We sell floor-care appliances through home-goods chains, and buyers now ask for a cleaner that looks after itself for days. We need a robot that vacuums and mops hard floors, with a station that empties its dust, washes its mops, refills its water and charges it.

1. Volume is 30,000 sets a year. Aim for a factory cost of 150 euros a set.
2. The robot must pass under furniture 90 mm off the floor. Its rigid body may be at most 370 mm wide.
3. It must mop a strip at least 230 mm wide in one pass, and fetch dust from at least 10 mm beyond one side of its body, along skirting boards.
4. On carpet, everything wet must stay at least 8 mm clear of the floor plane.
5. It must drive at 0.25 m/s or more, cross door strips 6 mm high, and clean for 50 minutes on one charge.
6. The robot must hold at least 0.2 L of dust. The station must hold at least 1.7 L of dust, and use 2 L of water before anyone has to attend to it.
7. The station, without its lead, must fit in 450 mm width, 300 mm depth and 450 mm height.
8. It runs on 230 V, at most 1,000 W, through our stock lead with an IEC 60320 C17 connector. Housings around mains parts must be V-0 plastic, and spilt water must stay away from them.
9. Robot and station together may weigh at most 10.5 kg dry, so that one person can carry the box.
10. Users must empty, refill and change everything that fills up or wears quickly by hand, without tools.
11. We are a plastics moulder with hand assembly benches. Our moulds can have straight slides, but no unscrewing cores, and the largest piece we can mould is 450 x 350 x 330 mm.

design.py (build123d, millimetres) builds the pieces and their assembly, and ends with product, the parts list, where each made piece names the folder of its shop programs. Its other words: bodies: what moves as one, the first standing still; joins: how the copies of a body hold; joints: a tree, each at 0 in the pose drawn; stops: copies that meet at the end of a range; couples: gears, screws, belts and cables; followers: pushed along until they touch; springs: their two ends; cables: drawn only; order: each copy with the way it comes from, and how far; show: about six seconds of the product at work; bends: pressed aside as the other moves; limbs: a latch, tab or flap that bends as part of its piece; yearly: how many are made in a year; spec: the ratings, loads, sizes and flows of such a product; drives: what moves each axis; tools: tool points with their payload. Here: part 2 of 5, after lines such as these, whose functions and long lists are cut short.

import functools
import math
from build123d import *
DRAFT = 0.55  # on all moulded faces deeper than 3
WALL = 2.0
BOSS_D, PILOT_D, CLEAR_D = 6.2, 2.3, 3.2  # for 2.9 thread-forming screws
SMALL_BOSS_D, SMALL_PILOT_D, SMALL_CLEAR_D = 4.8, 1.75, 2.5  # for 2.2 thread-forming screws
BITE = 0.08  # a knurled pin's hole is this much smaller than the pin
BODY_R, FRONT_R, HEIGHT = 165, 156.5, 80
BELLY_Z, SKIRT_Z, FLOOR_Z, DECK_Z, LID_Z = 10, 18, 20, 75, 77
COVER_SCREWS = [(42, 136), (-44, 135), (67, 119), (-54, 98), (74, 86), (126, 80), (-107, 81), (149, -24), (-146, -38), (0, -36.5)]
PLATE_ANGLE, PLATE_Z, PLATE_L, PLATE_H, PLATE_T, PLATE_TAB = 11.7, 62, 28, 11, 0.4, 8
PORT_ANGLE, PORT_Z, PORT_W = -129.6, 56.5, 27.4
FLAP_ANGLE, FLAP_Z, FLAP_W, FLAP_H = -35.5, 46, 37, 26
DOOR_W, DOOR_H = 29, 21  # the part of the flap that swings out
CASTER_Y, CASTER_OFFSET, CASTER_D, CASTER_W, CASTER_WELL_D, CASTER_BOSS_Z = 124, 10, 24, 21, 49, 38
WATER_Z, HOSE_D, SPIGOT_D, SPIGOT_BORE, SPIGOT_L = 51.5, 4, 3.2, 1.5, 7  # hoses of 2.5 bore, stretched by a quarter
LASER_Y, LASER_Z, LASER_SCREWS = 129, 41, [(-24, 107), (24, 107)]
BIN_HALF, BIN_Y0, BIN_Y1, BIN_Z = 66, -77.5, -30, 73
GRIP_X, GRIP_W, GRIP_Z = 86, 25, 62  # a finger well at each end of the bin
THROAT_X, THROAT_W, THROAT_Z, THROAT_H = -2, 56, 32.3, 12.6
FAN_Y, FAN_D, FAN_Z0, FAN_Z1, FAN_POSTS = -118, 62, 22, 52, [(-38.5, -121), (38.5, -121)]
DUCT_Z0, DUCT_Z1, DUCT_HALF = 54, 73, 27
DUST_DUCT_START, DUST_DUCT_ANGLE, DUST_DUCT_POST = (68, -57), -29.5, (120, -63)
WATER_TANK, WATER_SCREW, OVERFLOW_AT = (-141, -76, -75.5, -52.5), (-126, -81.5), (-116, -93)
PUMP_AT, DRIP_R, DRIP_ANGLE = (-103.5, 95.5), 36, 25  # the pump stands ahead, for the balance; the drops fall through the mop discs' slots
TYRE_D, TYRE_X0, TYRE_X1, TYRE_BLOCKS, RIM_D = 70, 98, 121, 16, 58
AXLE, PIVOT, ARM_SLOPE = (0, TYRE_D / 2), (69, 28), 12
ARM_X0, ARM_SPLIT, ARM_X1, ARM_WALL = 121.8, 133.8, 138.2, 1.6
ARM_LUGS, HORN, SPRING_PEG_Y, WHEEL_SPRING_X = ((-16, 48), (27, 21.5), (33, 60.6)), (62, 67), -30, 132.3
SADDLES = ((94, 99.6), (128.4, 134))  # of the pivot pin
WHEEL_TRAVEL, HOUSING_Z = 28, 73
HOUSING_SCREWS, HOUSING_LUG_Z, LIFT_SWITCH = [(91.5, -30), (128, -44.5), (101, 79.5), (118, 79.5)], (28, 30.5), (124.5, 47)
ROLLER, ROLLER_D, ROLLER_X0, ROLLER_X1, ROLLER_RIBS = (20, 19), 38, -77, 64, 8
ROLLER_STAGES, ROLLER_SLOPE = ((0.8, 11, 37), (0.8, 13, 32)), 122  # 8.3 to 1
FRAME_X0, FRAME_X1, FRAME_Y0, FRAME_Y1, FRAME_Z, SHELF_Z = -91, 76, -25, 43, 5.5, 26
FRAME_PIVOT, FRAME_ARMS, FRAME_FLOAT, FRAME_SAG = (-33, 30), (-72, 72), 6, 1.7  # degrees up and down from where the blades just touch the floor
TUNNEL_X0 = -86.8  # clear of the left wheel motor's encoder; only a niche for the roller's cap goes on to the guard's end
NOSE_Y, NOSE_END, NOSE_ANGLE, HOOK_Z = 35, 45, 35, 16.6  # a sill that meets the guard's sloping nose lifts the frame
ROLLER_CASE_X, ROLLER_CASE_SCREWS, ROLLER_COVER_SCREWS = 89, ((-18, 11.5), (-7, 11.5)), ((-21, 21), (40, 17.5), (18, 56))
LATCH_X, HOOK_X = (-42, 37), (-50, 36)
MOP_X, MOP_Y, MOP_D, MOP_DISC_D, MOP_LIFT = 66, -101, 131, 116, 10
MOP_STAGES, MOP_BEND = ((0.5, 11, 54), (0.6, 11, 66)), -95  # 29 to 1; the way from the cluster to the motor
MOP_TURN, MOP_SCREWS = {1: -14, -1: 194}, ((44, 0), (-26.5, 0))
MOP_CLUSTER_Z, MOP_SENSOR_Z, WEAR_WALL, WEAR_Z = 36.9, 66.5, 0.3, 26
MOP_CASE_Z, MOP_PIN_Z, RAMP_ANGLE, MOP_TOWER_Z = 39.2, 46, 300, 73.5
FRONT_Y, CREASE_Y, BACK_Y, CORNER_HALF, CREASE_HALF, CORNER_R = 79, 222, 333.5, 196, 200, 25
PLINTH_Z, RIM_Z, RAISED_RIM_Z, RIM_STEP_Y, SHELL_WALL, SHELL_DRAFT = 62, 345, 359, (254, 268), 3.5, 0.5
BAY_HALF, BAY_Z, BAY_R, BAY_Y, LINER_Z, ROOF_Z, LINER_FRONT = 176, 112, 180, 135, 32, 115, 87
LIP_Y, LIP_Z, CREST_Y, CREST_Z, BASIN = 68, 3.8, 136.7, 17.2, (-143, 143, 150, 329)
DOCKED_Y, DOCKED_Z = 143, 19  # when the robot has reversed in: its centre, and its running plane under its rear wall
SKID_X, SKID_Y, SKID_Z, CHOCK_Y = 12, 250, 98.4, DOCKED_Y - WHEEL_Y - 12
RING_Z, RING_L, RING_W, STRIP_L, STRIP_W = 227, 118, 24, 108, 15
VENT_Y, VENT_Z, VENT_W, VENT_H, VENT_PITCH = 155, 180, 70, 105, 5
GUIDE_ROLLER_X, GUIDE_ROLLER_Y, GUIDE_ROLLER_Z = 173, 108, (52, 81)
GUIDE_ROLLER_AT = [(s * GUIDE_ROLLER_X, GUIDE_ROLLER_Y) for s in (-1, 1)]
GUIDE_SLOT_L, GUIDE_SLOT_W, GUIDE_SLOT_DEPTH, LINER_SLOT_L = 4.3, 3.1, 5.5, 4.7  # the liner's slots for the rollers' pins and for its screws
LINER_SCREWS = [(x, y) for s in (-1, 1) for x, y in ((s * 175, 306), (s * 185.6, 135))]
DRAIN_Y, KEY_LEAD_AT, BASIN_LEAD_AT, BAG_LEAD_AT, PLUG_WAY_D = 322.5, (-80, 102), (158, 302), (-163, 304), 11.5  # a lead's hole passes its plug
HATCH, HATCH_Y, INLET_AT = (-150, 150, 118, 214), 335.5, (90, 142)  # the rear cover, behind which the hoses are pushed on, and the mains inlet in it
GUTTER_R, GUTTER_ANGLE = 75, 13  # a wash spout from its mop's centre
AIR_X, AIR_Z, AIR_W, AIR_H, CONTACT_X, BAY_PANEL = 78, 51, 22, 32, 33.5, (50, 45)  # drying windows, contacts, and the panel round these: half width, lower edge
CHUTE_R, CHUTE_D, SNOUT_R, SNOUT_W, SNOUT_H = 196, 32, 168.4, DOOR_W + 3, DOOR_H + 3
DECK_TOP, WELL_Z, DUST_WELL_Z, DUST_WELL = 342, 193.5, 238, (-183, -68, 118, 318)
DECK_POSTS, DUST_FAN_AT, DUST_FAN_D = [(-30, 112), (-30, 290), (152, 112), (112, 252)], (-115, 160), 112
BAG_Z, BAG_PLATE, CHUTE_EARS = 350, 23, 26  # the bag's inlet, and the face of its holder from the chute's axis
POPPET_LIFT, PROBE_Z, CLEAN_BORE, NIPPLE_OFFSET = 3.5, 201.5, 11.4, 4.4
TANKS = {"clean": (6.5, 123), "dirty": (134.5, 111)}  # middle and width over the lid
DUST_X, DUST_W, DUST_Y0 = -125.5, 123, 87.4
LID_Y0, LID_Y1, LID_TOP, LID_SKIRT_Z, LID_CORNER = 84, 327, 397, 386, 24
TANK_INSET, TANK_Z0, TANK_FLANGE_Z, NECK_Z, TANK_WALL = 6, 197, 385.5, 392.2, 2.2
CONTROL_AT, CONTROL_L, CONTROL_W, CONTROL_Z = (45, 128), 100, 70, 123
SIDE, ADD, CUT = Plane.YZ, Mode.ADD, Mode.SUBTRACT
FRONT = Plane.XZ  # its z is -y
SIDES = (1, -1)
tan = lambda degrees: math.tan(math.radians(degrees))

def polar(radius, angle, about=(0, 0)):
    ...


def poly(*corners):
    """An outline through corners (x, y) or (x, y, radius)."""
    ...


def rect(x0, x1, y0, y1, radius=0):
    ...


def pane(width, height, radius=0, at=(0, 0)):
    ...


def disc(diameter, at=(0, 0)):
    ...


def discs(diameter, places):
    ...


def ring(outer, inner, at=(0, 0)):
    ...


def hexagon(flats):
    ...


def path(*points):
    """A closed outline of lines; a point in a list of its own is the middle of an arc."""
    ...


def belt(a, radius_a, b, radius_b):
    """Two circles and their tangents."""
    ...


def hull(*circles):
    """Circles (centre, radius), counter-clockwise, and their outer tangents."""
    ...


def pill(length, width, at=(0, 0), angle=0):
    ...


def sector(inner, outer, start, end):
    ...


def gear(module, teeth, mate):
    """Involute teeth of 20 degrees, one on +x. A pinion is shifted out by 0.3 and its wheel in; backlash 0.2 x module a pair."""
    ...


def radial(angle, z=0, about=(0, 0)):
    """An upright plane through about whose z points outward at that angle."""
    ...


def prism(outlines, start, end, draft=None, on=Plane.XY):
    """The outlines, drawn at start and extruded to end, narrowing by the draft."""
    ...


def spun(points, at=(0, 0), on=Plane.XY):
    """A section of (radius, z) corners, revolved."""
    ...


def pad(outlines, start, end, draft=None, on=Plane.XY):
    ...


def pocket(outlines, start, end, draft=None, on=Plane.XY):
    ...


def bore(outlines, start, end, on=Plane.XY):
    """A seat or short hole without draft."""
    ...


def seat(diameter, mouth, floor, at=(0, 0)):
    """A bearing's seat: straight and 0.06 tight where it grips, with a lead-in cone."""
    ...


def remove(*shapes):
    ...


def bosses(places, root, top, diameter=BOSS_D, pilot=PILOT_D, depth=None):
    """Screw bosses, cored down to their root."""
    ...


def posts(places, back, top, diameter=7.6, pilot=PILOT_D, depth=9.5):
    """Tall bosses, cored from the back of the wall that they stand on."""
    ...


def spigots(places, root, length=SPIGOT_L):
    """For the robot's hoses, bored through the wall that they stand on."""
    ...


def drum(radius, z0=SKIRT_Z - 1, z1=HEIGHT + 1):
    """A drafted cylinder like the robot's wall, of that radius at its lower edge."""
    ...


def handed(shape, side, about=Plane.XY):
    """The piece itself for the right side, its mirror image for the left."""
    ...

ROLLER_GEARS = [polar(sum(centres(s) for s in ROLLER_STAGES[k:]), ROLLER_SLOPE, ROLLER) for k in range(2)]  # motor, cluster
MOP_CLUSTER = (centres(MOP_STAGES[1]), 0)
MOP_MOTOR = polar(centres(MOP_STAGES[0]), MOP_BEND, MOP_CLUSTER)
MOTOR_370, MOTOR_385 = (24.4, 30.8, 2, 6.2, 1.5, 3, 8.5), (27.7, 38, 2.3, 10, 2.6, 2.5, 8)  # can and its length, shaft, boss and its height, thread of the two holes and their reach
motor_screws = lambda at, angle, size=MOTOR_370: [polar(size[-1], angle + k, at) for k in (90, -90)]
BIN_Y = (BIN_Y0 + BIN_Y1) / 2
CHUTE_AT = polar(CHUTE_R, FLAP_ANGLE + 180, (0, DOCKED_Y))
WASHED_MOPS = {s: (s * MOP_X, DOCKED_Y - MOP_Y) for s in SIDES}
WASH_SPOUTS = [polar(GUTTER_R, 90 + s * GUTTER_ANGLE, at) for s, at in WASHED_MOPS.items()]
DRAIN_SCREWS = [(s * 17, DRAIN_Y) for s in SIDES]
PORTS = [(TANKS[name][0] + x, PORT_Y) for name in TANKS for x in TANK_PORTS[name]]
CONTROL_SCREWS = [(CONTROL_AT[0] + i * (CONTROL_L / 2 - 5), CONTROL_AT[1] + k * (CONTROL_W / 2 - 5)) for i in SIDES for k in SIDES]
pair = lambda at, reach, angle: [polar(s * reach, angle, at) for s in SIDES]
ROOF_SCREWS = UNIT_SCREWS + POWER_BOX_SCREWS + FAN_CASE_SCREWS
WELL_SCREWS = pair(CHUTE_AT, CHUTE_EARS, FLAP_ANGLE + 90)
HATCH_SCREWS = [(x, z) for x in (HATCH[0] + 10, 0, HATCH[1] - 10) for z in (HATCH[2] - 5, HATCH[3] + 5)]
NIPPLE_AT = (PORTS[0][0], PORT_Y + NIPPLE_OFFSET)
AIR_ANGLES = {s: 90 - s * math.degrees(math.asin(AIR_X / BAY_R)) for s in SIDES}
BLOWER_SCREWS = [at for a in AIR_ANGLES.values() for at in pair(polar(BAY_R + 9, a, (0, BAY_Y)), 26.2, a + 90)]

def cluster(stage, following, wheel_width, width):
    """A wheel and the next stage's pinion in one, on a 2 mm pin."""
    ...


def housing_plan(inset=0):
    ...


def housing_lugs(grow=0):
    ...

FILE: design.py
def make_wheel_housing(side=1):
    """Covers the wheel, keeps each end of the pivot pin in its saddle with a rib, and carries the spring's peg, the upper stop and the lift switch."""
    with BuildPart() as housing:
        roof = HOUSING_Z - ARM_WALL
        pad(housing_plan(), FLOOR_Z, HOUSING_Z)
        pad(housing_lugs(), *HOUSING_LUG_Z)
        pocket(housing_plan(ARM_WALL), FLOOR_Z, roof)
        pocket(poly((29, 19), (29.4, 60, 4), (66.6, 60, 4), (67, 19)), 93, 98, 0, SIDE)
        pocket(rect(94, 100, 60, PIVOT[0] + 4), FLOOR_Z - 1, PIVOT[1] + 1.55)
        pad([rect(a, b, PIVOT[0] - 0.7, PIVOT[0] + 0.7) for a, b in ((96.4, SADDLES[0][1]), (SADDLES[1][0], 138.4))], PIVOT[1] + 1.55, roof, -0.5)
        bore(rect(129.8, 137, 34, 66.5, 2), roof - 1, HOUSING_Z + 1)  # through here the spring is hooked on the arm
        pad(rect(122.5, 127, -1, 1), AXLE[1] + 18.75, roof, -DRAFT)
        pad(pane(9, 16, 0.5, LIFT_SWITCH) - pane(6.1, 13.1, 0, LIFT_SWITCH), roof, roof - 3)
        bosses([(WHEEL_SPRING_X, SPRING_PEG_Y)], roof, HORN[1] - 1, SMALL_BOSS_D - 0.4, SMALL_PILOT_D, 7.2)
        bore(discs(CLEAR_D, HOUSING_SCREWS), HOUSING_LUG_Z[0] - 1, HOUSING_LUG_Z[1] + 1)
    return handed(housing.part, side, Plane.YZ)


# ================================================================ robot: caster and side brush
def make_caster_cup():
    with BuildPart() as cup:
        axle = CASTER_D / 2
        pad(disc(CASTER_WELL_D - 2.5), 16, 22)
        pocket(disc(CASTER_WELL_D - 5.7), 22, 18)
        hood = lambda grow: rect(-CASTER_W / 2 - 0.7 - grow, CASTER_W / 2 + 0.7 + grow, -5 - grow, 30) & disc(CASTER_WELL_D - 4.6 + 2 * grow)
        pad(hood(1.7), 16, 27.5)
        pad([rect(s * (CASTER_W / 2 + 0.7), s * 15, CASTER_OFFSET - 3.4, CASTER_OFFSET + 3.4) for s in SIDES], 16, axle - 3.4)
        pad(disc(9), 27.5, 30.2)
        pocket(hood(0), 16, 25.5)
        bore(disc(4.96), 25, 31)
        bore(disc(3 - BITE, (CASTER_OFFSET, axle)), -16, 16, SIDE)
    return cup.part


def make_caster_wheel():
    with BuildPart() as wheel:
        half, rim = CASTER_W / 2, CASTER_D / 2
        section = path((1.72, -half), (3.4, -half), (3.6, -1), (8.3, -1), (8.5, -half), (9.8, -half), [(rim, 0)], (9.8, half), (8.5, half), (8.3, 1), (3.6, 1), (3.4, half), (1.72, half), (1.56, 0))
        add(Solid.revolve(FRONT.location * section, 360, Axis.Z))
    return wheel.part


def make_caster_stem():
    with BuildPart() as stem:
        top = CASTER_BOSS_Z + 0.2
        add(spun([(0, 24), (4, 24, 0.4), (4, 25.5), (2.5, 25.5), (2.5, top), (2, top), (2, top + 0.75), (2.5, top + 0.75), (2.5, top + 2), (0, top + 2)]))
    return stem.part


def brush_drum():
    """The hub's outside."""
    return spun([(0, 4.8), (11.4, 4.8), (11.4, 7.6), (11.3, 11), (4.9, 11), (4.8, 14), (0, 14)])


def make_side_brush():
    """The hard hub."""
    with BuildPart() as brush:
        add(brush_drum())
        remove(spun([(4.9, 11), (5, 7), (9.7, 7), (9.8, 11)]))
        pocket(hexagon(5.05), 14, 8.5)
        bore(disc(6.1), 4, 8.6)  # the magnet's seat, whose shoulder hangs the hub on the magnet
    return brush.part


def make_brush_arms():
    """Moulded over the hub, and soft: they fold back at a wall or a chair's leg. A tuft lies under each tip."""
    with BuildPart() as arms:
        add(spun([(0, 4.8), (13.5, 4.8), (13.4, 11), (0, 11)]))
        pad([Rot(0, 0, 120 * k) * poly((11.9, -4), (49, -3, 1), (49, 3, 1), (11.9, 4)) for k in range(3)], 4.8, 7.4)
        remove(brush_drum())
    return arms.part


# ================================================================ robot: roller
def arch(inset=0):
    """The roller's tunnel and the shelf behind it, in the side plane."""
    top, low = ROLLER[1] + 22.2 - inset, FRAME_Z - bool(inset)
    tunnel = poly((-2.5 + inset, low), (-2.2 + inset, top, 21.7 - inset), (FRAME_Y1 - 0.8 - inset, top, 21.7 - inset), (FRAME_Y1 - 0.3 - inset, low))
    return tunnel, poly((FRAME_Y0 + inset, low), (FRAME_Y0 + 0.25 + inset, SHELF_Z - inset), (4 if not inset else -2.6, SHELF_Z - inset), (4 if not inset else -2.35, low))


def niche(inset=0):
    """Into which the roller's cap slides as the roller leaves its socket; in the side plane."""
    y, top, low, half = ROLLER[0], ROLLER[1] + 14.5 - inset, FRAME_Z - bool(inset), 14.4 - inset
    return poly((y - half - 0.3, low), (y - half, top, half - 0.2), (y + half, top, half - 0.2), (y + half + 0.3, low))


def throat(grow=0):
    return pane(THROAT_W + 2 * grow, THROAT_H + 2 * grow, 1.5 + grow, (THROAT_X, THROAT_Z))


def nose(rise=0):
    """What lies under the guard's sloping nose, raised by rise; in the side plane."""
    start, low = NOSE_Y - rise * tan(NOSE_ANGLE / 2), FRAME_Z - WALL + rise
    return poly((start, 0), (start, low), (start + 20, low + 20 * tan(NOSE_ANGLE)), (start + 20, 0))


REST_Z = FLOOR_Z + (50 - FRAME_PIVOT[0]) * tan(FRAME_SAG)  # the tab that rests on the chassis


def make_roller_frame():
    """Floats on two pins behind the roller."""
    with BuildPart() as frame:
        lengths = lambda inset, start=TUNNEL_X0: prism(rect(start + inset, FRAME_X1 - inset, -60, 60), FRAME_Z - bool(inset), 45)
        add((prism(arch()[0] + arch()[1], -100, 100, 0, SIDE) & lengths(0)).solids())
        add(prism(niche(), -100, TUNNEL_X0 + 1, 0, SIDE) & lengths(0, FRAME_X0))
        pad(rect(THROAT_X - THROAT_W / 2 - WALL, THROAT_X + THROAT_W / 2 + WALL, FRAME_Y0 + 0.25, ROLLER[0] - 2), SHELF_Z - 1, THROAT_Z + THROAT_H / 2 + WALL)
        pad([pane(3.6, 26, 0, (x, -32)) for x in FRAME_ARMS], FLOOR_Z + 1.2, FRAME_PIVOT[1] + 3.2)
        pad(rect(-7, 7, 39, 50, 2), REST_Z, REST_Z + WALL)
        bore(nose(WALL), -100, 100, SIDE)
        remove(*(prism(room, -100, 100, 0, SIDE) & lengths(WALL) for room in arch(WALL)), prism(niche(WALL), -100, ROLLER_X0, 0, SIDE) & lengths(WALL, FRAME_X0))
        pocket(throat(), -FRAME_Y0 + 1, -ROLLER[0] + 2, None, FRONT)
        # seat of the roller's cap, bosses for the gear case
        add((prism([rect(TUNNEL_X0 + 1, ROLLER_X0 - 4.8, y, y + 1.6) for y in (ROLLER[0] - 14, ROLLER[0] + 12.4)], 10, 41, -DRAFT) + prism(pane(4, 1.6, 0, (TUNNEL_X0 + 3, ROLLER[0])), 31.1, 41, -DRAFT)) & prism(arch(1)[0], -100, 100, 0, SIDE))
        pad([rect(FRAME_X1 - 9, FRAME_X1 - 1, y - 2.6, y + 2.6) for y, _ in ROLLER_CASE_SCREWS], 8.6, SHELF_Z - 1, -DRAFT)
        pocket([rect(FRAME_X1 - 7.4, FRAME_X1 - 2.2, y - 1.2, y + 1.2) for y, _ in ROLLER_CASE_SCREWS], SHELF_Z, 14.4)
        pocket(discs(PILOT_D, ROLLER_CASE_SCREWS), FRAME_X1 + 0.1, FRAME_X1 - 9.5, None, SIDE)
        bore(disc(22.6, ROLLER), FRAME_X1 - 4, FRAME_X1 + 1, SIDE)
        for x in FRAME_ARMS:
            bore(disc(3 - BITE, FRAME_PIVOT), x - 3, x + 3, SIDE)
        # windows for the guard's latches and hooks
        bore([rect(x - 5.4, x + 5.4, -21.2, -16) for x in LATCH_X], SHELF_Z - 3, SHELF_Z + 1)
        bore([pane(9, 3, 0, (x, HOOK_Z + 1.4)) for x in HOOK_X], -39, -45, FRONT)
    return frame.part


def make_roller_guard():
    with BuildPart() as guard:
        low, rise = FRAME_Z - WALL, (NOSE_END - NOSE_Y) * tan(NOSE_ANGLE)
        section = poly((FRAME_Y0, low + 1), (FRAME_Y0 + 2.2, low), (NOSE_Y, low), (NOSE_END, low + rise), (NOSE_END, low + rise + WALL / math.cos(math.radians(NOSE_ANGLE))),
                       (NOSE_Y - WALL * tan(NOSE_ANGLE / 2), FRAME_Z), (FRAME_Y0, FRAME_Z))
        pad(section, FRAME_X0, FRAME_X1 - 0.3, 0, SIDE)
        bore(rect(ROLLER_X0, ROLLER_X1, ROLLER[0] - 14, ROLLER[0] + 14, 1), 3, 6)
        # two latches in finger openings, and two hooks at the front
        bore([rect(x - 20, x + 20, -22.6, -7, 2) for x in LATCH_X], 3, FRAME_Z - WALL + 0.7)
        bore([rect(x - 7, x + 7, -19.4, -8.5, 2) for x in LATCH_X] + [rect(x - 5.3, x + 5.3, -22.4, -20.9) for x in LATCH_X] + [rect(x - 4.3, x + 4.3, 41.4, 42.95) for x in HOOK_X], 3, 13)
        for x in LATCH_X:
            latch = poly((-20.9, FRAME_Z - 1), (-19.4, FRAME_Z - 1), (-19.75, SHELF_Z + 3), (-20.6, SHELF_Z + 3), (-21.8, SHELF_Z + 0.6), (-21.8, SHELF_Z + 0.1), (-21.15, SHELF_Z + 0.1))
            add(prism(latch, x - 6, x + 6, 0, SIDE) & prism(rect(x - 5, x + 5, -25, -15), FRAME_Z - 1, SHELF_Z + 4, 1))
        for x in HOOK_X:
            hook = poly((44.2, 11), (42.95, 11), (42.85, HOOK_Z), (41.9, HOOK_Z), (41.9, HOOK_Z + 0.5), (43.1, HOOK_Z + 2.4), (44, HOOK_Z + 2.4))
            add(prism(hook, x - 5, x + 5, 0, SIDE) & prism(rect(x - 4, x + 4, 35, 45), 11, HOOK_Z + 3, 1))
        bore([pane(8, 6, 0.5, (x, -14)) for x in (69, 6, -14, -77)], 3, FRAME_Z - WALL + 0.6)
        pad([pane(12, 1.6, 0, (x, -3.25)) for x in (ROLLER_X0 + 10, ROLLER_X1 - 10)], FRAME_Z, FRAME_Z + 2.5, 4)  # behind the tunnel's wall, they keep hooks and latches engaged
        pad(rect(ROLLER_X0 - 9, ROLLER_X0 - 7.3, ROLLER[0] - 6, ROLLER[0] + 6), FRAME_Z, 14)  # keeps the roller in its socket
    return guard.part


def make_guard_lip():
    """Trails on the floor behind the roller, and catches what that throws back. Drawn in the side plane."""
    with BuildPart() as lip:
        y, z = ROLLER[0] - 14.2, FRAME_Z - WALL
        pad(poly((y, z), (y - 4.6, z), (y - 4.6, z - 1), (y - 1.5, z - 1), (y - 2.6, 0.5), (y - 1.6, 0.5)), ROLLER_X0, ROLLER_X1, 0)
    return lip.part


def roller_case_outline(inset=0):
    motor, middle = ROLLER_GEARS
    sole = poly((FRAME_Y0 + inset, 4 + inset, 3 - inset), (NOSE_Y - 1 - inset / 3, 4 + inset), (FRAME_Y1 - inset, 10.3 + inset / 2), (FRAME_Y1 - inset, 14.8 - inset),
                (ROLLER[0], 14.8 - inset), (ROLLER[0], 18 - inset), (FRAME_Y0 + inset, 18 - inset, 3 - inset))
    return belt(ROLLER, 15.8 - inset, middle, 17.8 - inset) + belt(middle, 17.8 - inset, motor, 14.6 - inset) + sole


def roller_case_lugs():
    return [belt(at, SMALL_BOSS_D / 2, to, SMALL_BOSS_D / 2) for at, to in zip(ROLLER_COVER_SCREWS, ((-21, 17), (35, 15), (14, 53)))]


def make_roller_gear_case():
    with BuildPart() as case:
        motor, middle = ROLLER_GEARS
        floor = FRAME_X1 + WALL
        pad(roller_case_outline(), ROLLER_CASE_X, FRAME_X1)
        pad(roller_case_lugs(), ROLLER_CASE_X, ROLLER_CASE_X - 7)
        pocket(roller_case_outline(ARM_WALL), ROLLER_CASE_X, floor)
        pad(disc(22.4, ROLLER), FRAME_X1, floor - 6.4, 2)
        pad(disc(5, middle), floor, floor + 0.2)
        seat(19, floor, floor - 5, ROLLER)
        pocket(disc(16, ROLLER), floor - 7, floor, -2)
        bore([disc(MOTOR_385[3] + 0.1, motor), disc(2 - BITE, middle)] + discs(2.7, motor_screws(motor, ROLLER_SLOPE, MOTOR_385)) + discs(CLEAR_D, ROLLER_CASE_SCREWS), floor + 1, FRAME_X1 - 1)
        pocket(discs(SMALL_PILOT_D, ROLLER_COVER_SCREWS), ROLLER_CASE_X, ROLLER_CASE_X - 5.8)
    return case.part


def make_roller_gear_cover():
    with BuildPart() as cover:
        middle = ROLLER_GEARS[1]
        pad(roller_case_outline() + roller_case_lugs(), ROLLER_CASE_X, ROLLER_CASE_X + ARM_WALL)
        pad([disc(5, middle), disc(7, ROLLER)], ROLLER_CASE_X, 87.3)
        bore([disc(2.1, middle), disc(4.2, ROLLER)] + discs(SMALL_CLEAR_D, ROLLER_COVER_SCREWS), 87, 92)
    return cover.part


def make_roller_pinion():
    with BuildPart() as pinion:
        pad(gear(*ROLLER_STAGES[0]), 0, 4, 0)
        bore(disc(2.3 - BITE), 0, 4)
    return pinion.part


def make_roller_cluster():
    return cluster(*ROLLER_STAGES, 3.2, 8.6)


def make_roller_gear():
    """Its square socket drives the roller."""
    module, pinion, teeth = ROLLER_STAGES[1]
    with BuildPart() as wheel:
        pad(gear(module, teeth, pinion), 78.4, 83.4, 0)
        bore(ring(19.5, 9), 83.4, 80.8)
        pad(disc(12), 78.4, 78)
        pad(disc(10.02), 78, 72, 0)
        pad(disc(4), 83.4, ROLLER_CASE_X + 1)
        pocket(pane(5.4, 5.4, 0.5), 72, 78)
        pocket(disc(3.6), 78, 81.5)
    return wheel.part


def make_roller_tube():
    with BuildPart() as tube:
        pad(ring(20, 16), ROLLER_X0, ROLLER_X1, 0)
    return tube.part


def make_roller_ribs():
    """Soft helical blades, moulded over the tube."""
    with BuildPart() as ribs:
        corners, step = [], 360 / ROLLER_RIBS
        for k in range(ROLLER_RIBS):
            corners += [polar(11.6, k * step - 5.5), polar(ROLLER_D / 2, k * step - 1.8), polar(ROLLER_D / 2, k * step + 1.8), polar(11.6, k * step + 5.5), [polar(11.6, (k + 0.5) * step)]]
        add(Solid.extrude_linear_with_rotation(Pos(0, 0, ROLLER_X0 + 0.5) * path(*corners), (0, 0, ROLLER_X0 + 0.5), (0, 0, ROLLER_X1 - ROLLER_X0 - 1), 90))
        bore(disc(20), ROLLER_X0, ROLLER_X1)
    return ribs.part


def roller_plug():
    """Spigot and flange, from the tube's end outward."""
    return spun([(0, 1.6), (11, 1.6), (11, 0), (7.96, 0), (7.96, -3), (7.6, -7), (6.2, -7), (6, -0.2), (0, -0.2)])


def make_roller_drive_end():
    with BuildPart() as end:
        add(roller_plug())
        pad(pane(5.3, 5.3, 0.6), 1.6, 11.9)
        pocket(disc(2.4), -0.2, 9)
    return end.part


def make_roller_free_end():
    with BuildPart() as end:
        add(roller_plug())
        pad(disc(5.4), 1.6, 2)
        pad(disc(4.02), 2, 5.9, 0)
    return end.part


def make_roller_cap():
    """Holds the free end's bearing, between the frame's ribs and the guard."""
    with BuildPart() as cap:
        outline = lambda half: poly(*((s * half, FRAME_Z - ROLLER[1] + 12.1 - half, half - 10) for s in (-1, 1)), *((s * half, half, half - 0.5) for s in SIDES))
        pad(outline(12), 7.1, 2)
        pocket(outline(10.4) - disc(12.2), 2, 5, 2)
        seat(9, 2, 6)
        pocket(disc(7), 5, 8, 3)
    return cap.part


def make_pivot_cap():
    with BuildPart() as cap:
        pad(belt((0, 0), 3.4, (0, 8), 2.8), 0, WALL)
        bore(disc(CLEAR_D), 0, WALL)
    return cap.part


def make_bellows():
    """From the frame's throat to the bin. Its z points to the rear."""
    with BuildPart() as bellows:
        start, end = -FRAME_Y0 - 0.2, -BIN_Y1 + 0.7
        pad(throat(2) - throat(), start, start + 1.2)
        add(prism(throat(1), start + 1.2, end, -15) - prism(throat(), start + 1.2, end + 0.1, -15))
    return bellows.part


# ================================================================ robot
def mop_outline(inset=0):
    return hull(((0, 0), 22.5 - inset), (MOP_MOTOR, 13.6 - inset), (MOP_CLUSTER, 16.4 - inset))


def mop_flange():
    return mop_outline() + [belt(at, 3.6, (at[0] * 0.8, at[1] * 0.8), 4) for at in MOP_SCREWS]

def make_mop_case():
    with BuildPart() as case:
        pad(mop_outline(), MOP_CASE_Z - WALL, FLOOR_Z, 1)
        pad(mop_flange(), MOP_CASE_Z - WALL, MOP_CASE_Z, -2)
        pocket(mop_outline(1.7), MOP_CASE_Z, FLOOR_Z + WALL, 1)
        pad(disc(28), FLOOR_Z + WALL, 30, 1.5)
        pad(disc(5.6, MOP_CLUSTER), FLOOR_Z + WALL, 30, 1.5)
        bore(disc(2 - BITE, MOP_CLUSTER), 30, 25)
        pocket(disc(2.6, MOP_CLUSTER), FLOOR_Z, 23.4)
        seat(24, 30, 25)
        seat(22, FLOOR_Z, 24)
        bore([disc(19)] + discs(CLEAR_D, MOP_SCREWS), FLOOR_Z, MOP_CASE_Z + 1)
    return case.part


def make_mop_cover():
    with BuildPart() as cover:
        pad(mop_flange(), MOP_CASE_Z, MOP_CASE_Z + WALL)
        pad(disc(27.6), MOP_CASE_Z, MOP_CASE_Z - WALL, 2)
        pad(disc(27.6), MOP_CASE_Z + WALL, 44, 2)
        pad(disc(21.6), 44, MOP_TOWER_Z)
        seat(24, MOP_CASE_Z - WALL, 42.2)
        pocket(disc(18.2), 42.2, MOP_TOWER_Z - 1.6)
        pad(disc(7.4), MOP_TOWER_Z - 1.6, MOP_SENSOR_Z - 1.2)  # guides the spring, and holds the Hall switch
        pocket(disc(4.7), MOP_TOWER_Z, MOP_SENSOR_Z)
        pad(disc(5, MOP_CLUSTER), MOP_CASE_Z, MOP_CLUSTER_Z + 0.2)
        pocket(disc(2.15, MOP_CLUSTER), MOP_CLUSTER_Z, MOP_CASE_Z + 3)
        bore([disc(MOTOR_370[3] + 0.2, MOP_MOTOR)] + discs(CLEAR_D, [*MOP_SCREWS, *motor_screws(MOP_MOTOR, MOP_BEND)]), MOP_CASE_Z - 1, MOP_CASE_Z + 3)
    return cover.part


def make_mop_sleeve(side=1):
    """Gear and lifting cam: forward, the upright face drives the spindle's pin; in reverse the drag of the sprung shaft seal on its steel track (30 N mm) holds the spindle, and the pin climbs the greased ramp (12 N mm)."""
    module, pinion, teeth = MOP_STAGES[1]
    with BuildPart() as sleeve:
        low, top = MOP_PIN_Z - 1.2, MOP_PIN_Z + MOP_LIFT + 3
        pad(gear(module, teeth, pinion), 30.6, 34, 0)
        pocket(ring(33, 16), 30.6, 31.8, 3)
        add(spun([(0, 25), (7.4, 25), (7.51, 27.4), (7.51, 30), (8.5, 30), (8.7, 33.5), (8.5, 37.2), (7.51, 37.2), (7.51, 39.6), (7.42, 40.6), (7.12, top), (0, top)]))
        pocket(disc(10.2), 33.5, 24, -0.7)
        pocket(disc(10.2), 33.5, top + 1, -0.8)
        rise, spare = MOP_LIFT / RAMP_ANGLE, 11.5
        stations = [-spare + k * (RAMP_ANGLE + 2 * spare) / 24 for k in range(25)]
        section = lambda a: Rot(0, 0, a) * Pos(0, 0, low + a * rise) * Rot(1 - 2 * a / RAMP_ANGLE, 0, 0) * FRONT.location * rect(4.5, 8.5, 0, top + 1 - low - a * rise)
        remove(Solid.make_loft([section(a).outer_wire() for a in stations]))
    return handed(sleeve.part, side, Plane.XZ)


def make_mop_pinion():
    with BuildPart() as pinion:
        pad(gear(*MOP_STAGES[0]), 0, 3.2, 0)
        bore(disc(2 - BITE), 0, 3.2)
    return pinion.part


def make_mop_cluster():
    return cluster(*MOP_STAGES, 2.7, 6.7)


def make_wear_sleeve():
    """The shaft seal's track on the spindle."""
    with BuildPart() as tube:
        pad(ring(10, 10 - 2 * WEAR_WALL), 10, WEAR_Z, 0)
    return tube.part


def make_mop_spindle():
    """Hexagon socket and magnet for the disc; above, the cross pin, the spring's seat and the magnet that reports the lift."""
    with BuildPart() as spindle:
        neck = 5 - WEAR_WALL - 0.02
        add(spun([(0, 10), (neck, 10), (neck, WEAR_Z), (5, WEAR_Z), (5, MOP_PIN_Z + 3), (3.7, MOP_PIN_Z + 3), (3.6, MOP_PIN_Z + 6), (0, MOP_PIN_Z + 6)]))
        bore(disc(4.1), MOP_PIN_Z + 6, MOP_PIN_Z + 3)
        pocket(hexagon(6.4), 10, 28)
        bore(disc(5.1), 28, 31)
        pocket(disc(4), 31, MOP_PIN_Z - 2.4)
        bore(disc(2 - BITE, (0, MOP_PIN_Z)), -6, 6, SIDE)
    return spindle.part


def make_mop_disc():
    with BuildPart() as plate:
        add(spun([(0, 5), (MOP_DISC_D / 2, 5), (MOP_DISC_D / 2, 7, 0.8), (7, 7), (6.6, 9.9), (0, 9.9)]))
        pad([Rot(0, 0, 60 * k) * rect(6, 26, -0.7, 0.7) for k in range(6)], 7, 7.7)
        # slots that let the drops through to the pad's back, and a rim that stops those on the spokes
        bore([sector(DRIP_R - 3, DRIP_R + 3, 60 * k + 4, 60 * k + 56) for k in range(6)], 4, 8)
        pad(ring(2 * DRIP_R + 9, 2 * DRIP_R + 6.6), 7, 7.7)
        pad(hexagon(6.25), 9.9, 25.6)
        pocket(disc(9.6), 5, 7.9)
        pocket(disc(PILOT_D), 25.6, 7)
    return plate.part


# ================================================================ robot: bin, air ducts, water
def bin_plan(inset=0):
    return rect(-BIN_HALF + inset, BIN_HALF - inset, BIN_Y0 + inset, BIN_Y1 - inset, 5 - inset)


def bin_outlet(grow=0):
    return rect(-DUCT_HALF + 3 - grow, DUCT_HALF - 3 + grow, DUCT_Z0 + 3 - grow, DUCT_Z1 - 5 + grow, 1.5)


def bin_side_window(grow=0):
    return pane(21 + 2 * grow, 15 + 2 * grow, 2, (DUST_DUCT_START[1], FLAP_Z))


def side_flap_outline(grow=0):
    return pane(24.4 + 2 * grow, 22 + 2 * grow, 2, (DUST_DUCT_START[1], FLAP_Z + 2.2))


FILTER = (-36, 36, BIN_Y0 + 3.9, BIN_Y0 + 13.9, 36, 70.5)
FLAP_T, SIDE_FLAP_X = 0.5, BIN_HALF - 0.8
BEAD_W, BEAD_Z = 16, 71.6  # the lid snaps into the bin's long walls


def bead_window(grow=0):
    return rect(-BEAD_W / 2 - 0.3 - grow, BEAD_W / 2 + 0.3 + grow, BEAD_Z - 0.95 - grow, BEAD_Z + 0.1 + grow)


def make_bin():
    with BuildPart() as box:
        pad(bin_plan(), BIN_Z, FLOOR_Z + 1)
        pad(pane(2 * BIN_HALF + 6, GRIP_W - 5, 2, (0, BIN_Y)), BIN_Z, BIN_Z - WALL)  # ledges to lift it by
        pocket(bin_plan(1.6), BIN_Z, FLOOR_Z + 2.6)
        pad(pane(1.4, 28, 0, (BIN_HALF - 1.7, DUST_DUCT_START[1])), FLAP_Z + 16, FLOOR_Z + 2, -DRAFT)  # backs the side flap's recess
        pad(belt(COVER_SCREWS[-1], 5.4, (0, BIN_Y1 - 6.2), 5.4), FLOOR_Z + 2, 29.2)
        pocket(disc(7.4, COVER_SCREWS[-1]), FLOOR_Z, 27.6)
        channel = lambda s: rect(s * (FILTER[1] - 2.5), s * (FILTER[1] + 1.2), BIN_Y0 + 1, FILTER[3] + 1.5) - rect(-FILTER[1], FILTER[1], BIN_Y0, FILTER[3] + 0.3)
        pad([channel(s) for s in SIDES], FILTER[5], FLOOR_Z + 2, -0.5)  # their lips press the filter on its seal
        pad([rect(x - 0.75, x + 0.75, BIN_Y0 + 1, FILTER[3]) for x in (-18, 18)], FILTER[4], FLOOR_Z + 2, -DRAFT)
        bore(pane(THROAT_W - 2, THROAT_H - 3.5, 1.5, (THROAT_X, THROAT_Z + 1.5)), -BIN_Y1 - 1, -BIN_Y1 + 2.6, FRONT)
        bore(bin_outlet(), -BIN_Y0 - 2.6, -BIN_Y0 + 1, FRONT)
        bore(bead_window(), -BIN_Y1 - 1, -BIN_Y0 + 1, FRONT)
        bore(bin_side_window(), BIN_HALF - 3.2, BIN_HALF + 1, SIDE)
        bore(side_flap_outline(0.3), SIDE_FLAP_X, BIN_HALF + 1, SIDE)
    return box.part


def make_inlet_flap():
    """Glued along its top, inside the bin: the air lifts it, and it falls shut behind the dirt."""
    with BuildPart() as flap:
        pad(rect(THROAT_X - THROAT_W / 2 - 1, THROAT_X + THROAT_W / 2 + 1, THROAT_Z - 3, THROAT_Z + 11, 1.5), 0, FLAP_T)
    return flap.part


def make_side_flap():
    """Glued along its top, outside the bin: only the station's fan draws it open."""
    with BuildPart() as flap:
        pad(side_flap_outline(), 0, FLAP_T)
    return flap.part


def make_bin_lid():
    with BuildPart() as lid:
        pad(bin_plan(), BIN_Z, BIN_Z + 1.6)
        pad(bin_plan(1.7) - bin_plan(2.9), BIN_Z, BIN_Z - 2.4)
        beads = [poly((y + way * 2, BEAD_Z), (y + way * 1.05, BEAD_Z), (y + way * 1.05, BEAD_Z - 0.2), (y + way * 1.7, BEAD_Z - 0.9), (y + way * 2, BEAD_Z - 0.9)) for y, way in ((BIN_Y0, 1), (BIN_Y1, -1))]
        pad(beads, -BEAD_W / 2, BEAD_W / 2, 0, SIDE)
        pad(pane(60, 1.8, 0.5, (0, BIN_Y)), BIN_Z + 1.6, LID_Z - 0.2)  # stiffens it
    return lid.part


def make_filter_seal():
    """Squeezed from 3 to 2.1 between the filter and the bin's wall."""
    with BuildPart() as foam:
        x0, x1, _, _, z0, z1 = FILTER
        pad(rect(x0 + 0.5, x1 - 0.5, z0, z1, 1) - rect(x0 + 4.5, x1 - 4.5, z0 + 4, z1 - 3, 1), 0, 3)
    return foam.part


def make_fan_duct():
    """From the bin's filter to the fan's eye; its lugs clamp the fan between two foam rings."""
    with BuildPart() as duct:
        mouth, end = -BIN_Y0 + 2, -FAN_Y + 22
        section = lambda inset: rect(-DUCT_HALF + inset, DUCT_HALF - inset, DUCT_Z0 + inset, DUCT_Z1 - inset, 3 - inset)
        pad(section(0), mouth, end, None, FRONT)
        for x, y in FAN_POSTS:
            pad(belt((x, y), 3.6, (math.copysign(DUCT_HALF - 3, x), y), 5), DUCT_Z0, DUCT_Z0 + 2.4)
        pocket(section(1.6), mouth, end - 1.6, None, FRONT)
        bore([disc(30, (0, FAN_Y))] + discs(CLEAR_D, FAN_POSTS), DUCT_Z0 - 1, DUCT_Z0 + 2.7)
    return duct.part


def make_fan_pad():
    with BuildPart() as foam:
        pad(ring(44, 30), 0, 3)
    return foam.part


def make_outlet_gasket():
    with BuildPart() as foam:
        pad(rect(-DUCT_HALF, DUCT_HALF, DUCT_Z0, DUCT_Z1, 3) - rect(-DUCT_HALF + 3, DUCT_HALF - 3, DUCT_Z0 + 3, DUCT_Z1 - 4, 1.5), 0, 3)
    return foam.part


def make_side_gasket():
    with BuildPart() as foam:
        pad(pane(34, 26, 3) - pane(26, 19, 2), 0, 3)
    return foam.part


def dust_duct_plane():
    return radial(DUST_DUCT_ANGLE, FLAP_Z, DUST_DUCT_START)


def make_dust_duct():
    """From the bin's side to the flap, along z."""
    with BuildPart() as duct:
        body = Plane(dust_duct_plane().location.inverse())
        corners = [(14.6, -12.25, 3), (14.75, LASER_Z + 1.2 - FLAP_Z), (14.55, 12.25, 3)]
        pad(poly(*corners, *((-c[0], *c[1:]) for c in reversed(corners))), 86, -12, None)
        pad(belt(DUST_DUCT_POST, 3.6, polar(-13, DUST_DUCT_ANGLE + 90, DUST_DUCT_POST), 5), LASER_Z, LASER_Z + 2.4, None, body)
        pocket(pane(DOOR_W - 4, DOOR_H - 2, 1.4), 86, -13)
        bore(disc(CLEAR_D, DUST_DUCT_POST), LASER_Z - 1, LASER_Z + 3, body)
        bore(rect(0, DUST_DUCT_START[0], -100, 0), 20, 70, body)
        add(body.location * drum(BODY_R - 3.45), mode=Mode.INTERSECT)
    return duct.part


def water_plan(inset=0):
    x0, x1, y0, y1 = WATER_TANK
    return rect(x0 + inset, x1 - inset, y0 + inset, y1 - inset, 4 - inset)


def make_water_tank():
    with BuildPart() as tank:
        pad(water_plan(), LASER_Z + 1, FLOOR_Z)
        pad(water_plan(), LASER_Z + 1, WATER_Z)
        pad(belt(WATER_SCREW, 3.6, (WATER_SCREW[0], WATER_TANK[2]), 4), LASER_Z, LASER_Z + WALL)
        pocket(water_plan(1.5), WATER_Z, FLOOR_Z + 1.6)
        bore(disc(CLEAR_D, WATER_SCREW), LASER_Z - 1, LASER_Z + 3)
    return tank.part


WATER_SPIGOTS = [(WATER_TANK[0] + x, -62) for x in (12, 42, 27)]  # inlet, outlet, overflow


def make_water_tank_cap():
    """Inlet, outlet with a dip tube, and the overflow, which also lets the air in."""
    with BuildPart() as cap:
        pad(water_plan(), WATER_Z, WATER_Z + 1.6)
        pad(water_plan(1.6) - water_plan(2.8), WATER_Z, WATER_Z - 2)
        pad(disc(5.8, WATER_SPIGOTS[1]), WATER_Z, FLOOR_Z + 4)
        spigots(WATER_SPIGOTS, WATER_Z + 1.6)
        pocket(disc(3.2, WATER_SPIGOTS[1]), FLOOR_Z + 3, WATER_Z)
    return cap.part


# ================================================================ station: plinth, bay and shell
def station_plan(inset=0):
    side = [(CORNER_HALF - inset, FRONT_Y + inset, CORNER_R - inset), (CREASE_HALF - inset, CREASE_Y), (CORNER_HALF - inset, BACK_Y - inset, CORNER_R - inset)]
    return poly(*side, *((-c[0], *c[1:]) for c in reversed(side)))


def basin_plan(grow=0):
    return poly((BAY_R + grow, 60), (BAY_R + grow, 250 + grow / 2), (122 + grow * 1.2, 335), (-122 - grow * 1.2, 335), (-BAY_R - grow, 250 + grow / 2), (-BAY_R - grow, 60))


def ramp(depth=0):
    """In the side plane; depth gives the room under it."""
    return poly((LIP_Y + 14 * bool(depth), -bool(depth)), (LIP_Y + 14 * bool(depth), LIP_Z + 0.3 * bool(depth)), (CREST_Y + depth / 5, CREST_Z - depth), (220, CREST_Z - depth), (220, -bool(depth)))


def make_plinth():
    with BuildPart() as plinth:
        sole = station_plan(-0.6) + rect(-CORNER_HALF + 0.4, CORNER_HALF - 0.4, LIP_Y, 170, 42)
        pad(sole, 0, 3)
        pad(station_plan(-0.56) - station_plan(2.9), 3, PLINTH_Z)
        pocket(rect(-BAY_HALF, BAY_HALF, 60, 110), PLINTH_Z + 1, 3)
        pad((basin_plan(2.4) - basin_plan(-0.2)) & station_plan(1.5), 3, LINER_Z)
        # the ramp with its wheel tracks, and a ledge on each side of the wash tray
        top = lambda inset: rect(-BAY_R - 1 + inset * 1.3, BAY_R + 1 - inset * 1.3, 60, 205 - inset) - rect(BASIN[0] - 0.5 - inset, BASIN[1] + 0.5 + inset, BASIN[2] - 0.5 - inset, 400, 50 + inset)
        add(prism(ramp(), -190, 190, 0, SIDE) & prism(top(0), 0, 20) & prism(station_plan(1) + rect(-CORNER_HALF + 0.8, CORNER_HALF - 0.8, LIP_Y + 0.4, 170, 41.6), 0, 20))
        ribs = [rect(x - 1, x + 1, 50, 220) for x in (-110, -55, 0, 55, 110)]
        remove(prism(ramp(2.4), -190, 190, 0, SIDE) & prism((top(2.4) & station_plan(3.4)) - ribs, -1, 20))
        slope = (CREST_Z - LIP_Z) / (CREST_Y - LIP_Y)
        for side in SIDES:
            bore([poly(*((y + a, LIP_Z + (y + a - LIP_Y) * slope + b) for a, b in ((0, 0.1), (0.6, -0.6), (4, -0.6), (4.6, 0.1)))) for y in range(76, 126, 8)], side * 95, side * 127, SIDE)
        # chocks that keep the docked wheels against the push of contacts and seals
        for x in (side * x for side in SIDES for x in (TYRE_X0 + 6, TYRE_X1 - 6)):
            pad(poly((CHOCK_Y - 9, CREST_Z - 2.8), (CHOCK_Y - 1, CREST_Z + 2.2), (CHOCK_Y, CREST_Z + 2.2), (CHOCK_Y + 2, CREST_Z - 0.8)), x - 1.2, x + 1.2, 0, SIDE)
        # tongues for the shell, posts for the liner and the guide rollers, the drain's sump, weep holes in the dry corners
        tongues = [rect(s * 185, s * 200, y - 1, y + 1) for s in SIDES for y in (170, 285)] + [rect(x - 1, x + 1, 320, 335) for x in (-140, 140)]
        pad([t & (station_plan(1) - station_plan(5.8)) for t in tongues], PLINTH_Z, 3, -DRAFT)
        pad([t & (station_plan(SHELL_WALL + 0.15) - station_plan(5.8)) for t in tongues], PLINTH_Z, PLINTH_Z + 5)
        posts(LINER_SCREWS, 0, LINER_Z)
        pad(discs(7.4, GUIDE_ROLLER_AT), GUIDE_ROLLER_Z[0] - 0.3, 9.5, -DRAFT)
        pocket(discs(4.2, GUIDE_ROLLER_AT), GUIDE_ROLLER_Z[0] - 7, 5, -DRAFT)
        bore(discs(3 - BITE, GUIDE_ROLLER_AT), GUIDE_ROLLER_Z[0], GUIDE_ROLLER_Z[0] - 5.5)
        bore(disc(14, (0, DRAIN_Y)), 3, 2)
        bore(discs(6, [(s * 160, 318) for s in SIDES]), -1, 4)
    return plinth.part


def bay_body(grow, top, front=0):
    """The bay's room, grown by a wall; its front leans back for draft."""
    plan = path((BAY_R + grow, LINER_FRONT + front), (BAY_R + grow, BAY_Y), [(0, BAY_Y + BAY_R + grow)], (-BAY_R - grow, BAY_Y), (-BAY_R - grow, LINER_FRONT + front))
    return prism(plan, LINER_Z, top)


def docked(angle, z):
    """The plane that faces a place on the robot's wall when it has reversed in."""
    return radial(angle + 180, z + DOCKED_Z, (0, DOCKED_Y))


def air_plane(side):
    return radial(AIR_ANGLES[side], AIR_Z, (0, BAY_Y))


def air_window(side, grow=0):
    return pane(AIR_W + 2 * grow, AIR_H + 2 * grow, 1, (side * (AIR_X + 0.5), AIR_Z))


def snout_window(grow=0):
    return pane(32.4 + 2 * grow, SNOUT_H + 4.6 + 2 * grow, 2, (polar(175.8, FLAP_ANGLE + 180, (0, DOCKED_Y))[1], FLAP_Z + DOCKED_Z))


def liner_slots(length, width, places):
    """Slots that point midway between the guide rollers, so that the liner stays centred on the plinth however each has shrunk."""
    return [pill(length, width, (x, y), math.degrees(math.atan2(y - GUIDE_ROLLER_Y, x))) for x, y in places]


def make_bay_liner():
    """Its roof carries the fan, pumps, supply and board."""
    with BuildPart() as liner:
        add(bay_body(2.4, ROOF_Z))
        pad(station_plan(6.5) & rect(-200, 200, LINER_FRONT + 8, 400), LINER_Z, LINER_Z + 2.4)
        remove(bay_body(0, ROOF_Z - 2.4, -10))
        add((bay_body(1, ROOF_Z - 1) & prism(rect(-BAY_PANEL[0], BAY_PANEL[0], 290, 330), ROOF_Z - 1, BAY_PANEL[1])) - bay_body(-0.6, ROOF_Z))
        posts(DECK_POSTS, ROOF_Z - 2.4, WELL_Z, 9.2)
        mouth = GUIDE_ROLLER_Z[1] + 0.3
        posts(GUIDE_ROLLER_AT, ROOF_Z, mouth, 7.4, depth=GUIDE_SLOT_DEPTH)
        pocket(liner_slots(GUIDE_SLOT_L, GUIDE_SLOT_W, GUIDE_ROLLER_AT), mouth + GUIDE_SLOT_DEPTH, mouth, -DRAFT)
        bosses(ROOF_SCREWS + CONTROL_SCREWS, ROOF_Z, CONTROL_Z)
        bosses(BLOWER_SCREWS, LINER_Z + 2.4, LINER_Z + 10.4)
        # skids that hold the docked robot level while its caster hangs outside, and the wash spouts
        skid = poly((SKID_Y - 36, ROOF_Z - 2), (SKID_Y - 4, SKID_Z, 15), (SKID_Y + 6, SKID_Z, 2), (SKID_Y + 8, ROOF_Z - 2))
        add((prism(skid, -20, 20, 0, SIDE) & prism([pane(2, 60, 0, (s * SKID_X, SKID_Y - 12)) for s in SIDES], ROOF_Z - 1, SKID_Z - 1)).solids())
        pad(discs(4.6, WASH_SPOUTS), LINER_Z + 2.4, LINER_Z + 9)
        pad(discs(5, WASH_SPOUTS), LINER_Z, CREST_Z + 4.5)
        for end in (LINER_Z + 10, CREST_Z + 4):
            pocket(discs(2.4, WASH_SPOUTS), LINER_Z + 1.2, end, -DRAFT)
        pad(ring(DUST_FAN_D + 4.6, DUST_FAN_D + 1.4, DUST_FAN_AT), ROOF_Z, ROOF_Z + 6)
        bore(liner_slots(LINER_SLOT_L, CLEAR_D, LINER_SCREWS), LINER_Z - 1, LINER_Z + 2.6)
        bore(discs(CLEAR_D, DRAIN_SCREWS + [CHUTE_AT]) + [disc(PLUG_WAY_D, BASIN_LEAD_AT), rect(-4.6, 4.6, DRAIN_Y - 4.6, 335, 3)], LINER_Z - 1, LINER_Z + 2.6)
        bore([pane(14.08, 8.08, 1, (s * CONTACT_X, PLATE_Z + DOCKED_Z)) for s in SIDES] + [pane(24.08, 10.08, 2, (0, PLATE_Z + DOCKED_Z))], -300, -320, FRONT)
        bore([air_window(s) for s in SIDES], -288, -306, FRONT)
        bore(disc(14), 170, 180, docked(PORT_ANGLE, PORT_Z))
        bore(snout_window(), -162, -124, SIDE)
    return liner.part


def tray_plan(inset=0):
    return rect(BASIN[0] + inset, BASIN[1] - inset, BASIN[2] + inset, BASIN[3] - inset, 52 - inset)


def make_wash_tray():
    """Under each mop four knobbed ridges, and a gutter that brings the wash water up to the pad. Notched round the drain, so that it lifts out."""
    with BuildPart() as tray:
        pad(tray_plan(), CREST_Z, 3)
        pocket(tray_plan(WALL), CREST_Z, 5)
        ridges = [(at, 90 - s * (90 - a)) for s, at in WASHED_MOPS.items() for a in (40, 125, 235, 320)]
        gutters = lambda wall: [pill(54 - 2 * wall, 9.5 - 2 * wall, polar(GUTTER_R - 22, 90 + s * GUTTER_ANGLE, at), 90 + s * GUTTER_ANGLE) for s, at in WASHED_MOPS.items()]
        pad([pill(50, 9.5, polar(38, a, at), a) for at, a in ridges] + gutters(0), 5, CREST_Z)
        pad([outer - inner for outer, inner in zip(gutters(0.15), gutters(1.5))], CREST_Z, CREST_Z + 2.3)
        pocket([pill(46, 5.5, polar(38, a, at), a) for at, a in ridges] + gutters(WALL), 3, CREST_Z - WALL)
        pocket(rect(-15, 15, 298, 340, 3), 3, CREST_Z + 1)
        pad([disc(2.4, polar(k * 2.1, a + 90, polar(r, a, at))) for at, a in ridges for r in range(18, 60, 5) for k in SIDES], CREST_Z, CREST_Z + 2.6, 8)
    return tray.part


def make_drain_head():
    """Its tube draws the dirty water from the plinth's sump, through a sponge, and takes the 6 mm hose; a slotted guard stands in front."""
    with BuildPart() as head:
        pad(poly((-22, 327), (-22, 317, 2), (-12, 302, 2), (12, 302, 2), (22, 317, 2), (22, 327)), LINER_Z - WALL, LINER_Z, 2)
        pad([rect(x - 1.8, x + 1.8, 303, 305) for x in (-10.2, -3.4, 3.4, 10.2)], LINER_Z - WALL, 4.5, 0.8)
        pad(rect(-11, 11, 303.2, 304.8), LINER_Z - WALL, 18)
        bosses(DRAIN_SCREWS, LINER_Z - 1, LINER_Z - 8, pilot=1)
        pocket(discs(PILOT_D, DRAIN_SCREWS), LINER_Z, LINER_Z - 9)
        pad(disc(8.2, (0, DRAIN_Y)), LINER_Z - WALL, 3.4, 1)
        pad(disc(8.4, (0, DRAIN_Y)), LINER_Z, LINER_Z + 9, 1)
        pocket(disc(5.8, (0, DRAIN_Y)), LINER_Z + 10, 3, 1)
    return head.part


def make_guide_roller():
    with BuildPart() as roller:
        half = (GUIDE_ROLLER_Z[1] - GUIDE_ROLLER_Z[0]) / 2
        add(Solid.revolve(FRONT.location * path((1.75, -half), (4.7, -half), [(5.5, 0)], (4.7, half), (1.75, half), (1.6, 0)), 360, Axis.Z))
    return roller.part


def make_refill_nozzle():
    """Its tip seats on the cone of the robot's fill port, which is wide enough to take it at a slant; the flange bears the push. z points away from the robot."""
    with BuildPart() as nozzle:
        add(spun([(1.4, 159.4), (4.4, 159.4), (5.7, 160), (5.9, 167), (6.9, 168), (7, 171), (9.5, 171), (9.5, 173), (7.3, 173), (7.1, 179.4), (2.7, 179.4), (2.5, 164), (1.5, 163)]))
    return nozzle.part


def hatch(grow=0):
    x0, x1, z0, z1 = HATCH
    return rect(x0 - grow, x1 + grow, z0 - grow, z1 + grow, 4 + grow)


def make_station_shell():
    with BuildPart() as shell:
        pad(station_plan(), PLINTH_Z, RAISED_RIM_Z + 1, SHELL_DRAFT)
        bore(poly((60, RIM_Z), (RIM_STEP_Y[0], RIM_Z, 5), (RIM_STEP_Y[1], RAISED_RIM_Z, 5), (340, RAISED_RIM_Z), (340, 370), (60, 370)), -210, 210, SIDE)
        chamfer([e for e in shell.edges() if e.bounding_box().min.Z > RIM_Z - 0.1 and abs(e.center().X) > 1 or e.center().Z > RIM_Z - 0.1], 1.2)
        pocket(station_plan(SHELL_WALL), PLINTH_Z, DECK_TOP - 5, SHELL_DRAFT)
        pocket(station_plan(6.8), DECK_TOP - 5, RAISED_RIM_Z + 2, -SHELL_DRAFT)
        # ledges under the deck
        ledges = [rect(s * 188.6, s * 200, 175, 275) for s in SIDES] + [rect(x - 6, x + 6, y - 9, y + 9) for x in (-60, 74) for y in (FRONT_Y + 4, BACK_Y - 4)]
        pad([ledge & station_plan(5) for ledge in ledges], DECK_TOP - 5, DECK_TOP - 2.5)
        bore(poly((-BAY_HALF - 0.25, PLINTH_Z - 1), (BAY_HALF + 0.25, PLINTH_Z - 1), (BAY_HALF - 0.25, BAY_Z, 10), (-BAY_HALF + 0.25, BAY_Z, 10)), -70, -100, FRONT)
        bore(pill(RING_L + 0.2, RING_W + 0.2, (0, RING_Z), 90), -70, -90, FRONT)
        columns, rows, rise = int(VENT_W / VENT_PITCH), int(VENT_H / VENT_PITCH / 0.866), VENT_PITCH * 0.866
        bore([disc(3.2, (VENT_Y + (i - (columns - 1 - k % 2) / 2) * VENT_PITCH, VENT_Z + (k - rows / 2) * rise)) for k in range(rows + 1) for i in range(columns - k % 2)], -205, -190, SIDE)
        # the hatch, with a rim and bosses for its cover
        pad([hatch(12) - hatch(10)] + discs(BOSS_D, HATCH_SCREWS), 2.5 - BACK_Y, -HATCH_Y, None, FRONT)
        pocket([hatch()] + discs(PILOT_D, HATCH_SCREWS), -HATCH_Y, 6 - BACK_Y, None, FRONT)
    return shell.part


def make_rear_cover():
    """Carries the mains inlet in a box that sheds drips, and lets air in for the blowers."""
    with BuildPart() as cover:
        pad(hatch(12), -HATCH_Y, -HATCH_Y - 2.4, None, FRONT)
        pad(hatch(-0.3) - hatch(-1.9), -HATCH_Y, 5 - HATCH_Y, None, FRONT)
        pad(pane(38, 29, 3, INLET_AT) - pane(34.4, 25.4, 1.2, INLET_AT), -HATCH_Y, 30 - HATCH_Y, None, FRONT)
        slots = [pill(40, 3, (x, INLET_AT[1] + 10), 90) for x in range(-132, -60, 8)]
        bore([pane(27.3, 19.8, 1, INLET_AT)] + slots + discs(CLEAR_D, HATCH_SCREWS), 1 - HATCH_Y, -HATCH_Y - 3, FRONT)
    return cover.part


def make_light_ring():
    """z points out of the shell, whose face is at 0."""
    with BuildPart() as guide:
        pad(pill(RING_L, RING_W, (0, 0), 90), -SHELL_WALL, 0.3, 1)
        pad(pill(RING_L + 5, RING_W + 5, (0, 0), 90), -SHELL_WALL - 1.2, -SHELL_WALL)
        pocket(pill(RING_L - 4, RING_W - 4, (0, 0), 90), -SHELL_WALL - 1.2, -2.8)
        bore(pill(STRIP_L + 0.2, STRIP_W + 0.2, (0, 0), 90), 0.3, -1.5)
    return guide.part


def make_light_strip():
    with BuildPart() as strip:
        pad(pill(STRIP_L, STRIP_W, (0, 0), 90), -1.5, 0.3)
    return strip.part


def tank_plan(width, inset=0, x=0):
    """A tank's outline at its flange."""
    inset += TANK_INSET
    return rect(x - width / 2 + inset, x + width / 2 - inset, LID_Y0 + inset, LID_Y1 - inset, LID_CORNER - inset + 2)

def make_deck():
    with BuildPart() as deck:
        pad(station_plan(7.05), DECK_TOP - 2.5, DECK_TOP)
        pad([tank_plan(w, -2.4, x) for x, w in TANKS.values()], DECK_TOP - 2.5, WELL_Z)
        pad(rect(*DUST_WELL, 14), DECK_TOP - 2.5, DUST_WELL_Z)
        pocket([tank_plan(w, -0.2, x) for x, w in TANKS.values()], DECK_TOP, WELL_Z + 2.2)
        pocket(rect(DUST_WELL[0] + 2.2, DUST_WELL[1] - 2.2, DUST_WELL[2] + 2.2, DUST_WELL[3] - 2.2, 11.8), DECK_TOP, DUST_WELL_Z + 2.2)
        # feet under the tanks; the screw heads lie in the hollows of the tanks' floors
        pad([pane(60, 2, 0.5, (x, y)) for x, _ in TANKS.values() for y in (130, 270)], WELL_Z + 2.2, TANK_Z0)
        bore(discs(CLEAR_D, DECK_POSTS) + discs(8.8, PORTS[1:]) + [disc(4.7, NIPPLE_AT)], WELL_Z - 1, WELL_Z + 3)
        pad(disc(2.4, PORTS[0]), WELL_Z + 2.2, PROBE_Z)  # lifts the clean tank's poppet
        # the tongue that locates the dust box, the spigot of the bag's holder, ribs against the fan's 20 kPa and round the motor filter, the fan's grille
        pad(Pos(DUST_X, 0) * (dust_plan(2.5) - dust_plan(3.7)), DECK_TOP, DECK_TOP + 1.5)
        pad(disc(30, CHUTE_AT), DUST_WELL_Z + 2.2, DUST_WELL_Z + 22)
        (x0, x1, y0, y1), (fan_x, fan_y) = DUST_WELL, DUST_FAN_AT
        pad([rect(x0 + 2, x1 - 2, y - 0.75, y + 0.75) for y in (fan_y - 25, fan_y + 25, 220, CHUTE_AT[1], 292)], DUST_WELL_Z + 2.2, DUST_WELL_Z + 9.2)
        pad([rect(fan_x + x - 0.75, fan_x + x + 0.75, start, end) for x, start, end in ((-27, y0 + 2, 228), (0, fan_y + 25, y1 - 2), (27, y0 + 2, y1 - 2))], DUST_WELL_Z + 2.2, DUST_WELL_Z + 12)
        pocket(disc(26.4, CHUTE_AT), DUST_WELL_Z - 1, DUST_WELL_Z + 23)
        bore([pill(30, 4, (fan_x, fan_y + y)) for y in range(-18, 19, 6)] + discs(PLUG_WAY_D, [KEY_LEAD_AT, BAG_LEAD_AT]) + discs(CLEAR_D, WELL_SCREWS), DUST_WELL_Z - 1, DECK_TOP + 1)
    return deck.part


def make_dust_chute():
    """Upright on z, its snout toward -y. Two screws draw the well's floor onto its gasket."""
    with BuildPart() as chute:
        foot, top, mouth = LINER_Z + 2.4, DUST_WELL_Z - WALL, FLAP_Z + DOCKED_Z
        add(spun([(0, foot), (14.3, foot), (CHUTE_D / 2, top - 3), (21, top - 2), (21, top), (0, top)]))
        pad(pane(2 * CHUTE_EARS, 7, 0, (0, top - 4)), -1, 1, None, FRONT)
        pad(discs(BOSS_D, pair((0, 0), CHUTE_EARS, 0)), DUST_WELL_Z, top - 8, 0)
        pocket(discs(PILOT_D, pair((0, 0), CHUTE_EARS, 0)), DUST_WELL_Z, top - 6.4)
        pad(pane(SNOUT_W + 4.4, SNOUT_H + 4.4, 3, (0, mouth)), 0, CHUTE_R - SNOUT_R, None, FRONT)
        pocket(disc(CHUTE_D - 3.8), top, foot + WALL, 0.5)
        pocket(pane(SNOUT_W, SNOUT_H, 1.2, (0, mouth)), CHUTE_R - SNOUT_R, 2, None, FRONT)
        pad(disc(BOSS_D), foot + WALL, foot + 9.4)
        pocket(disc(PILOT_D), foot, foot + 7.8)
    return chute.part
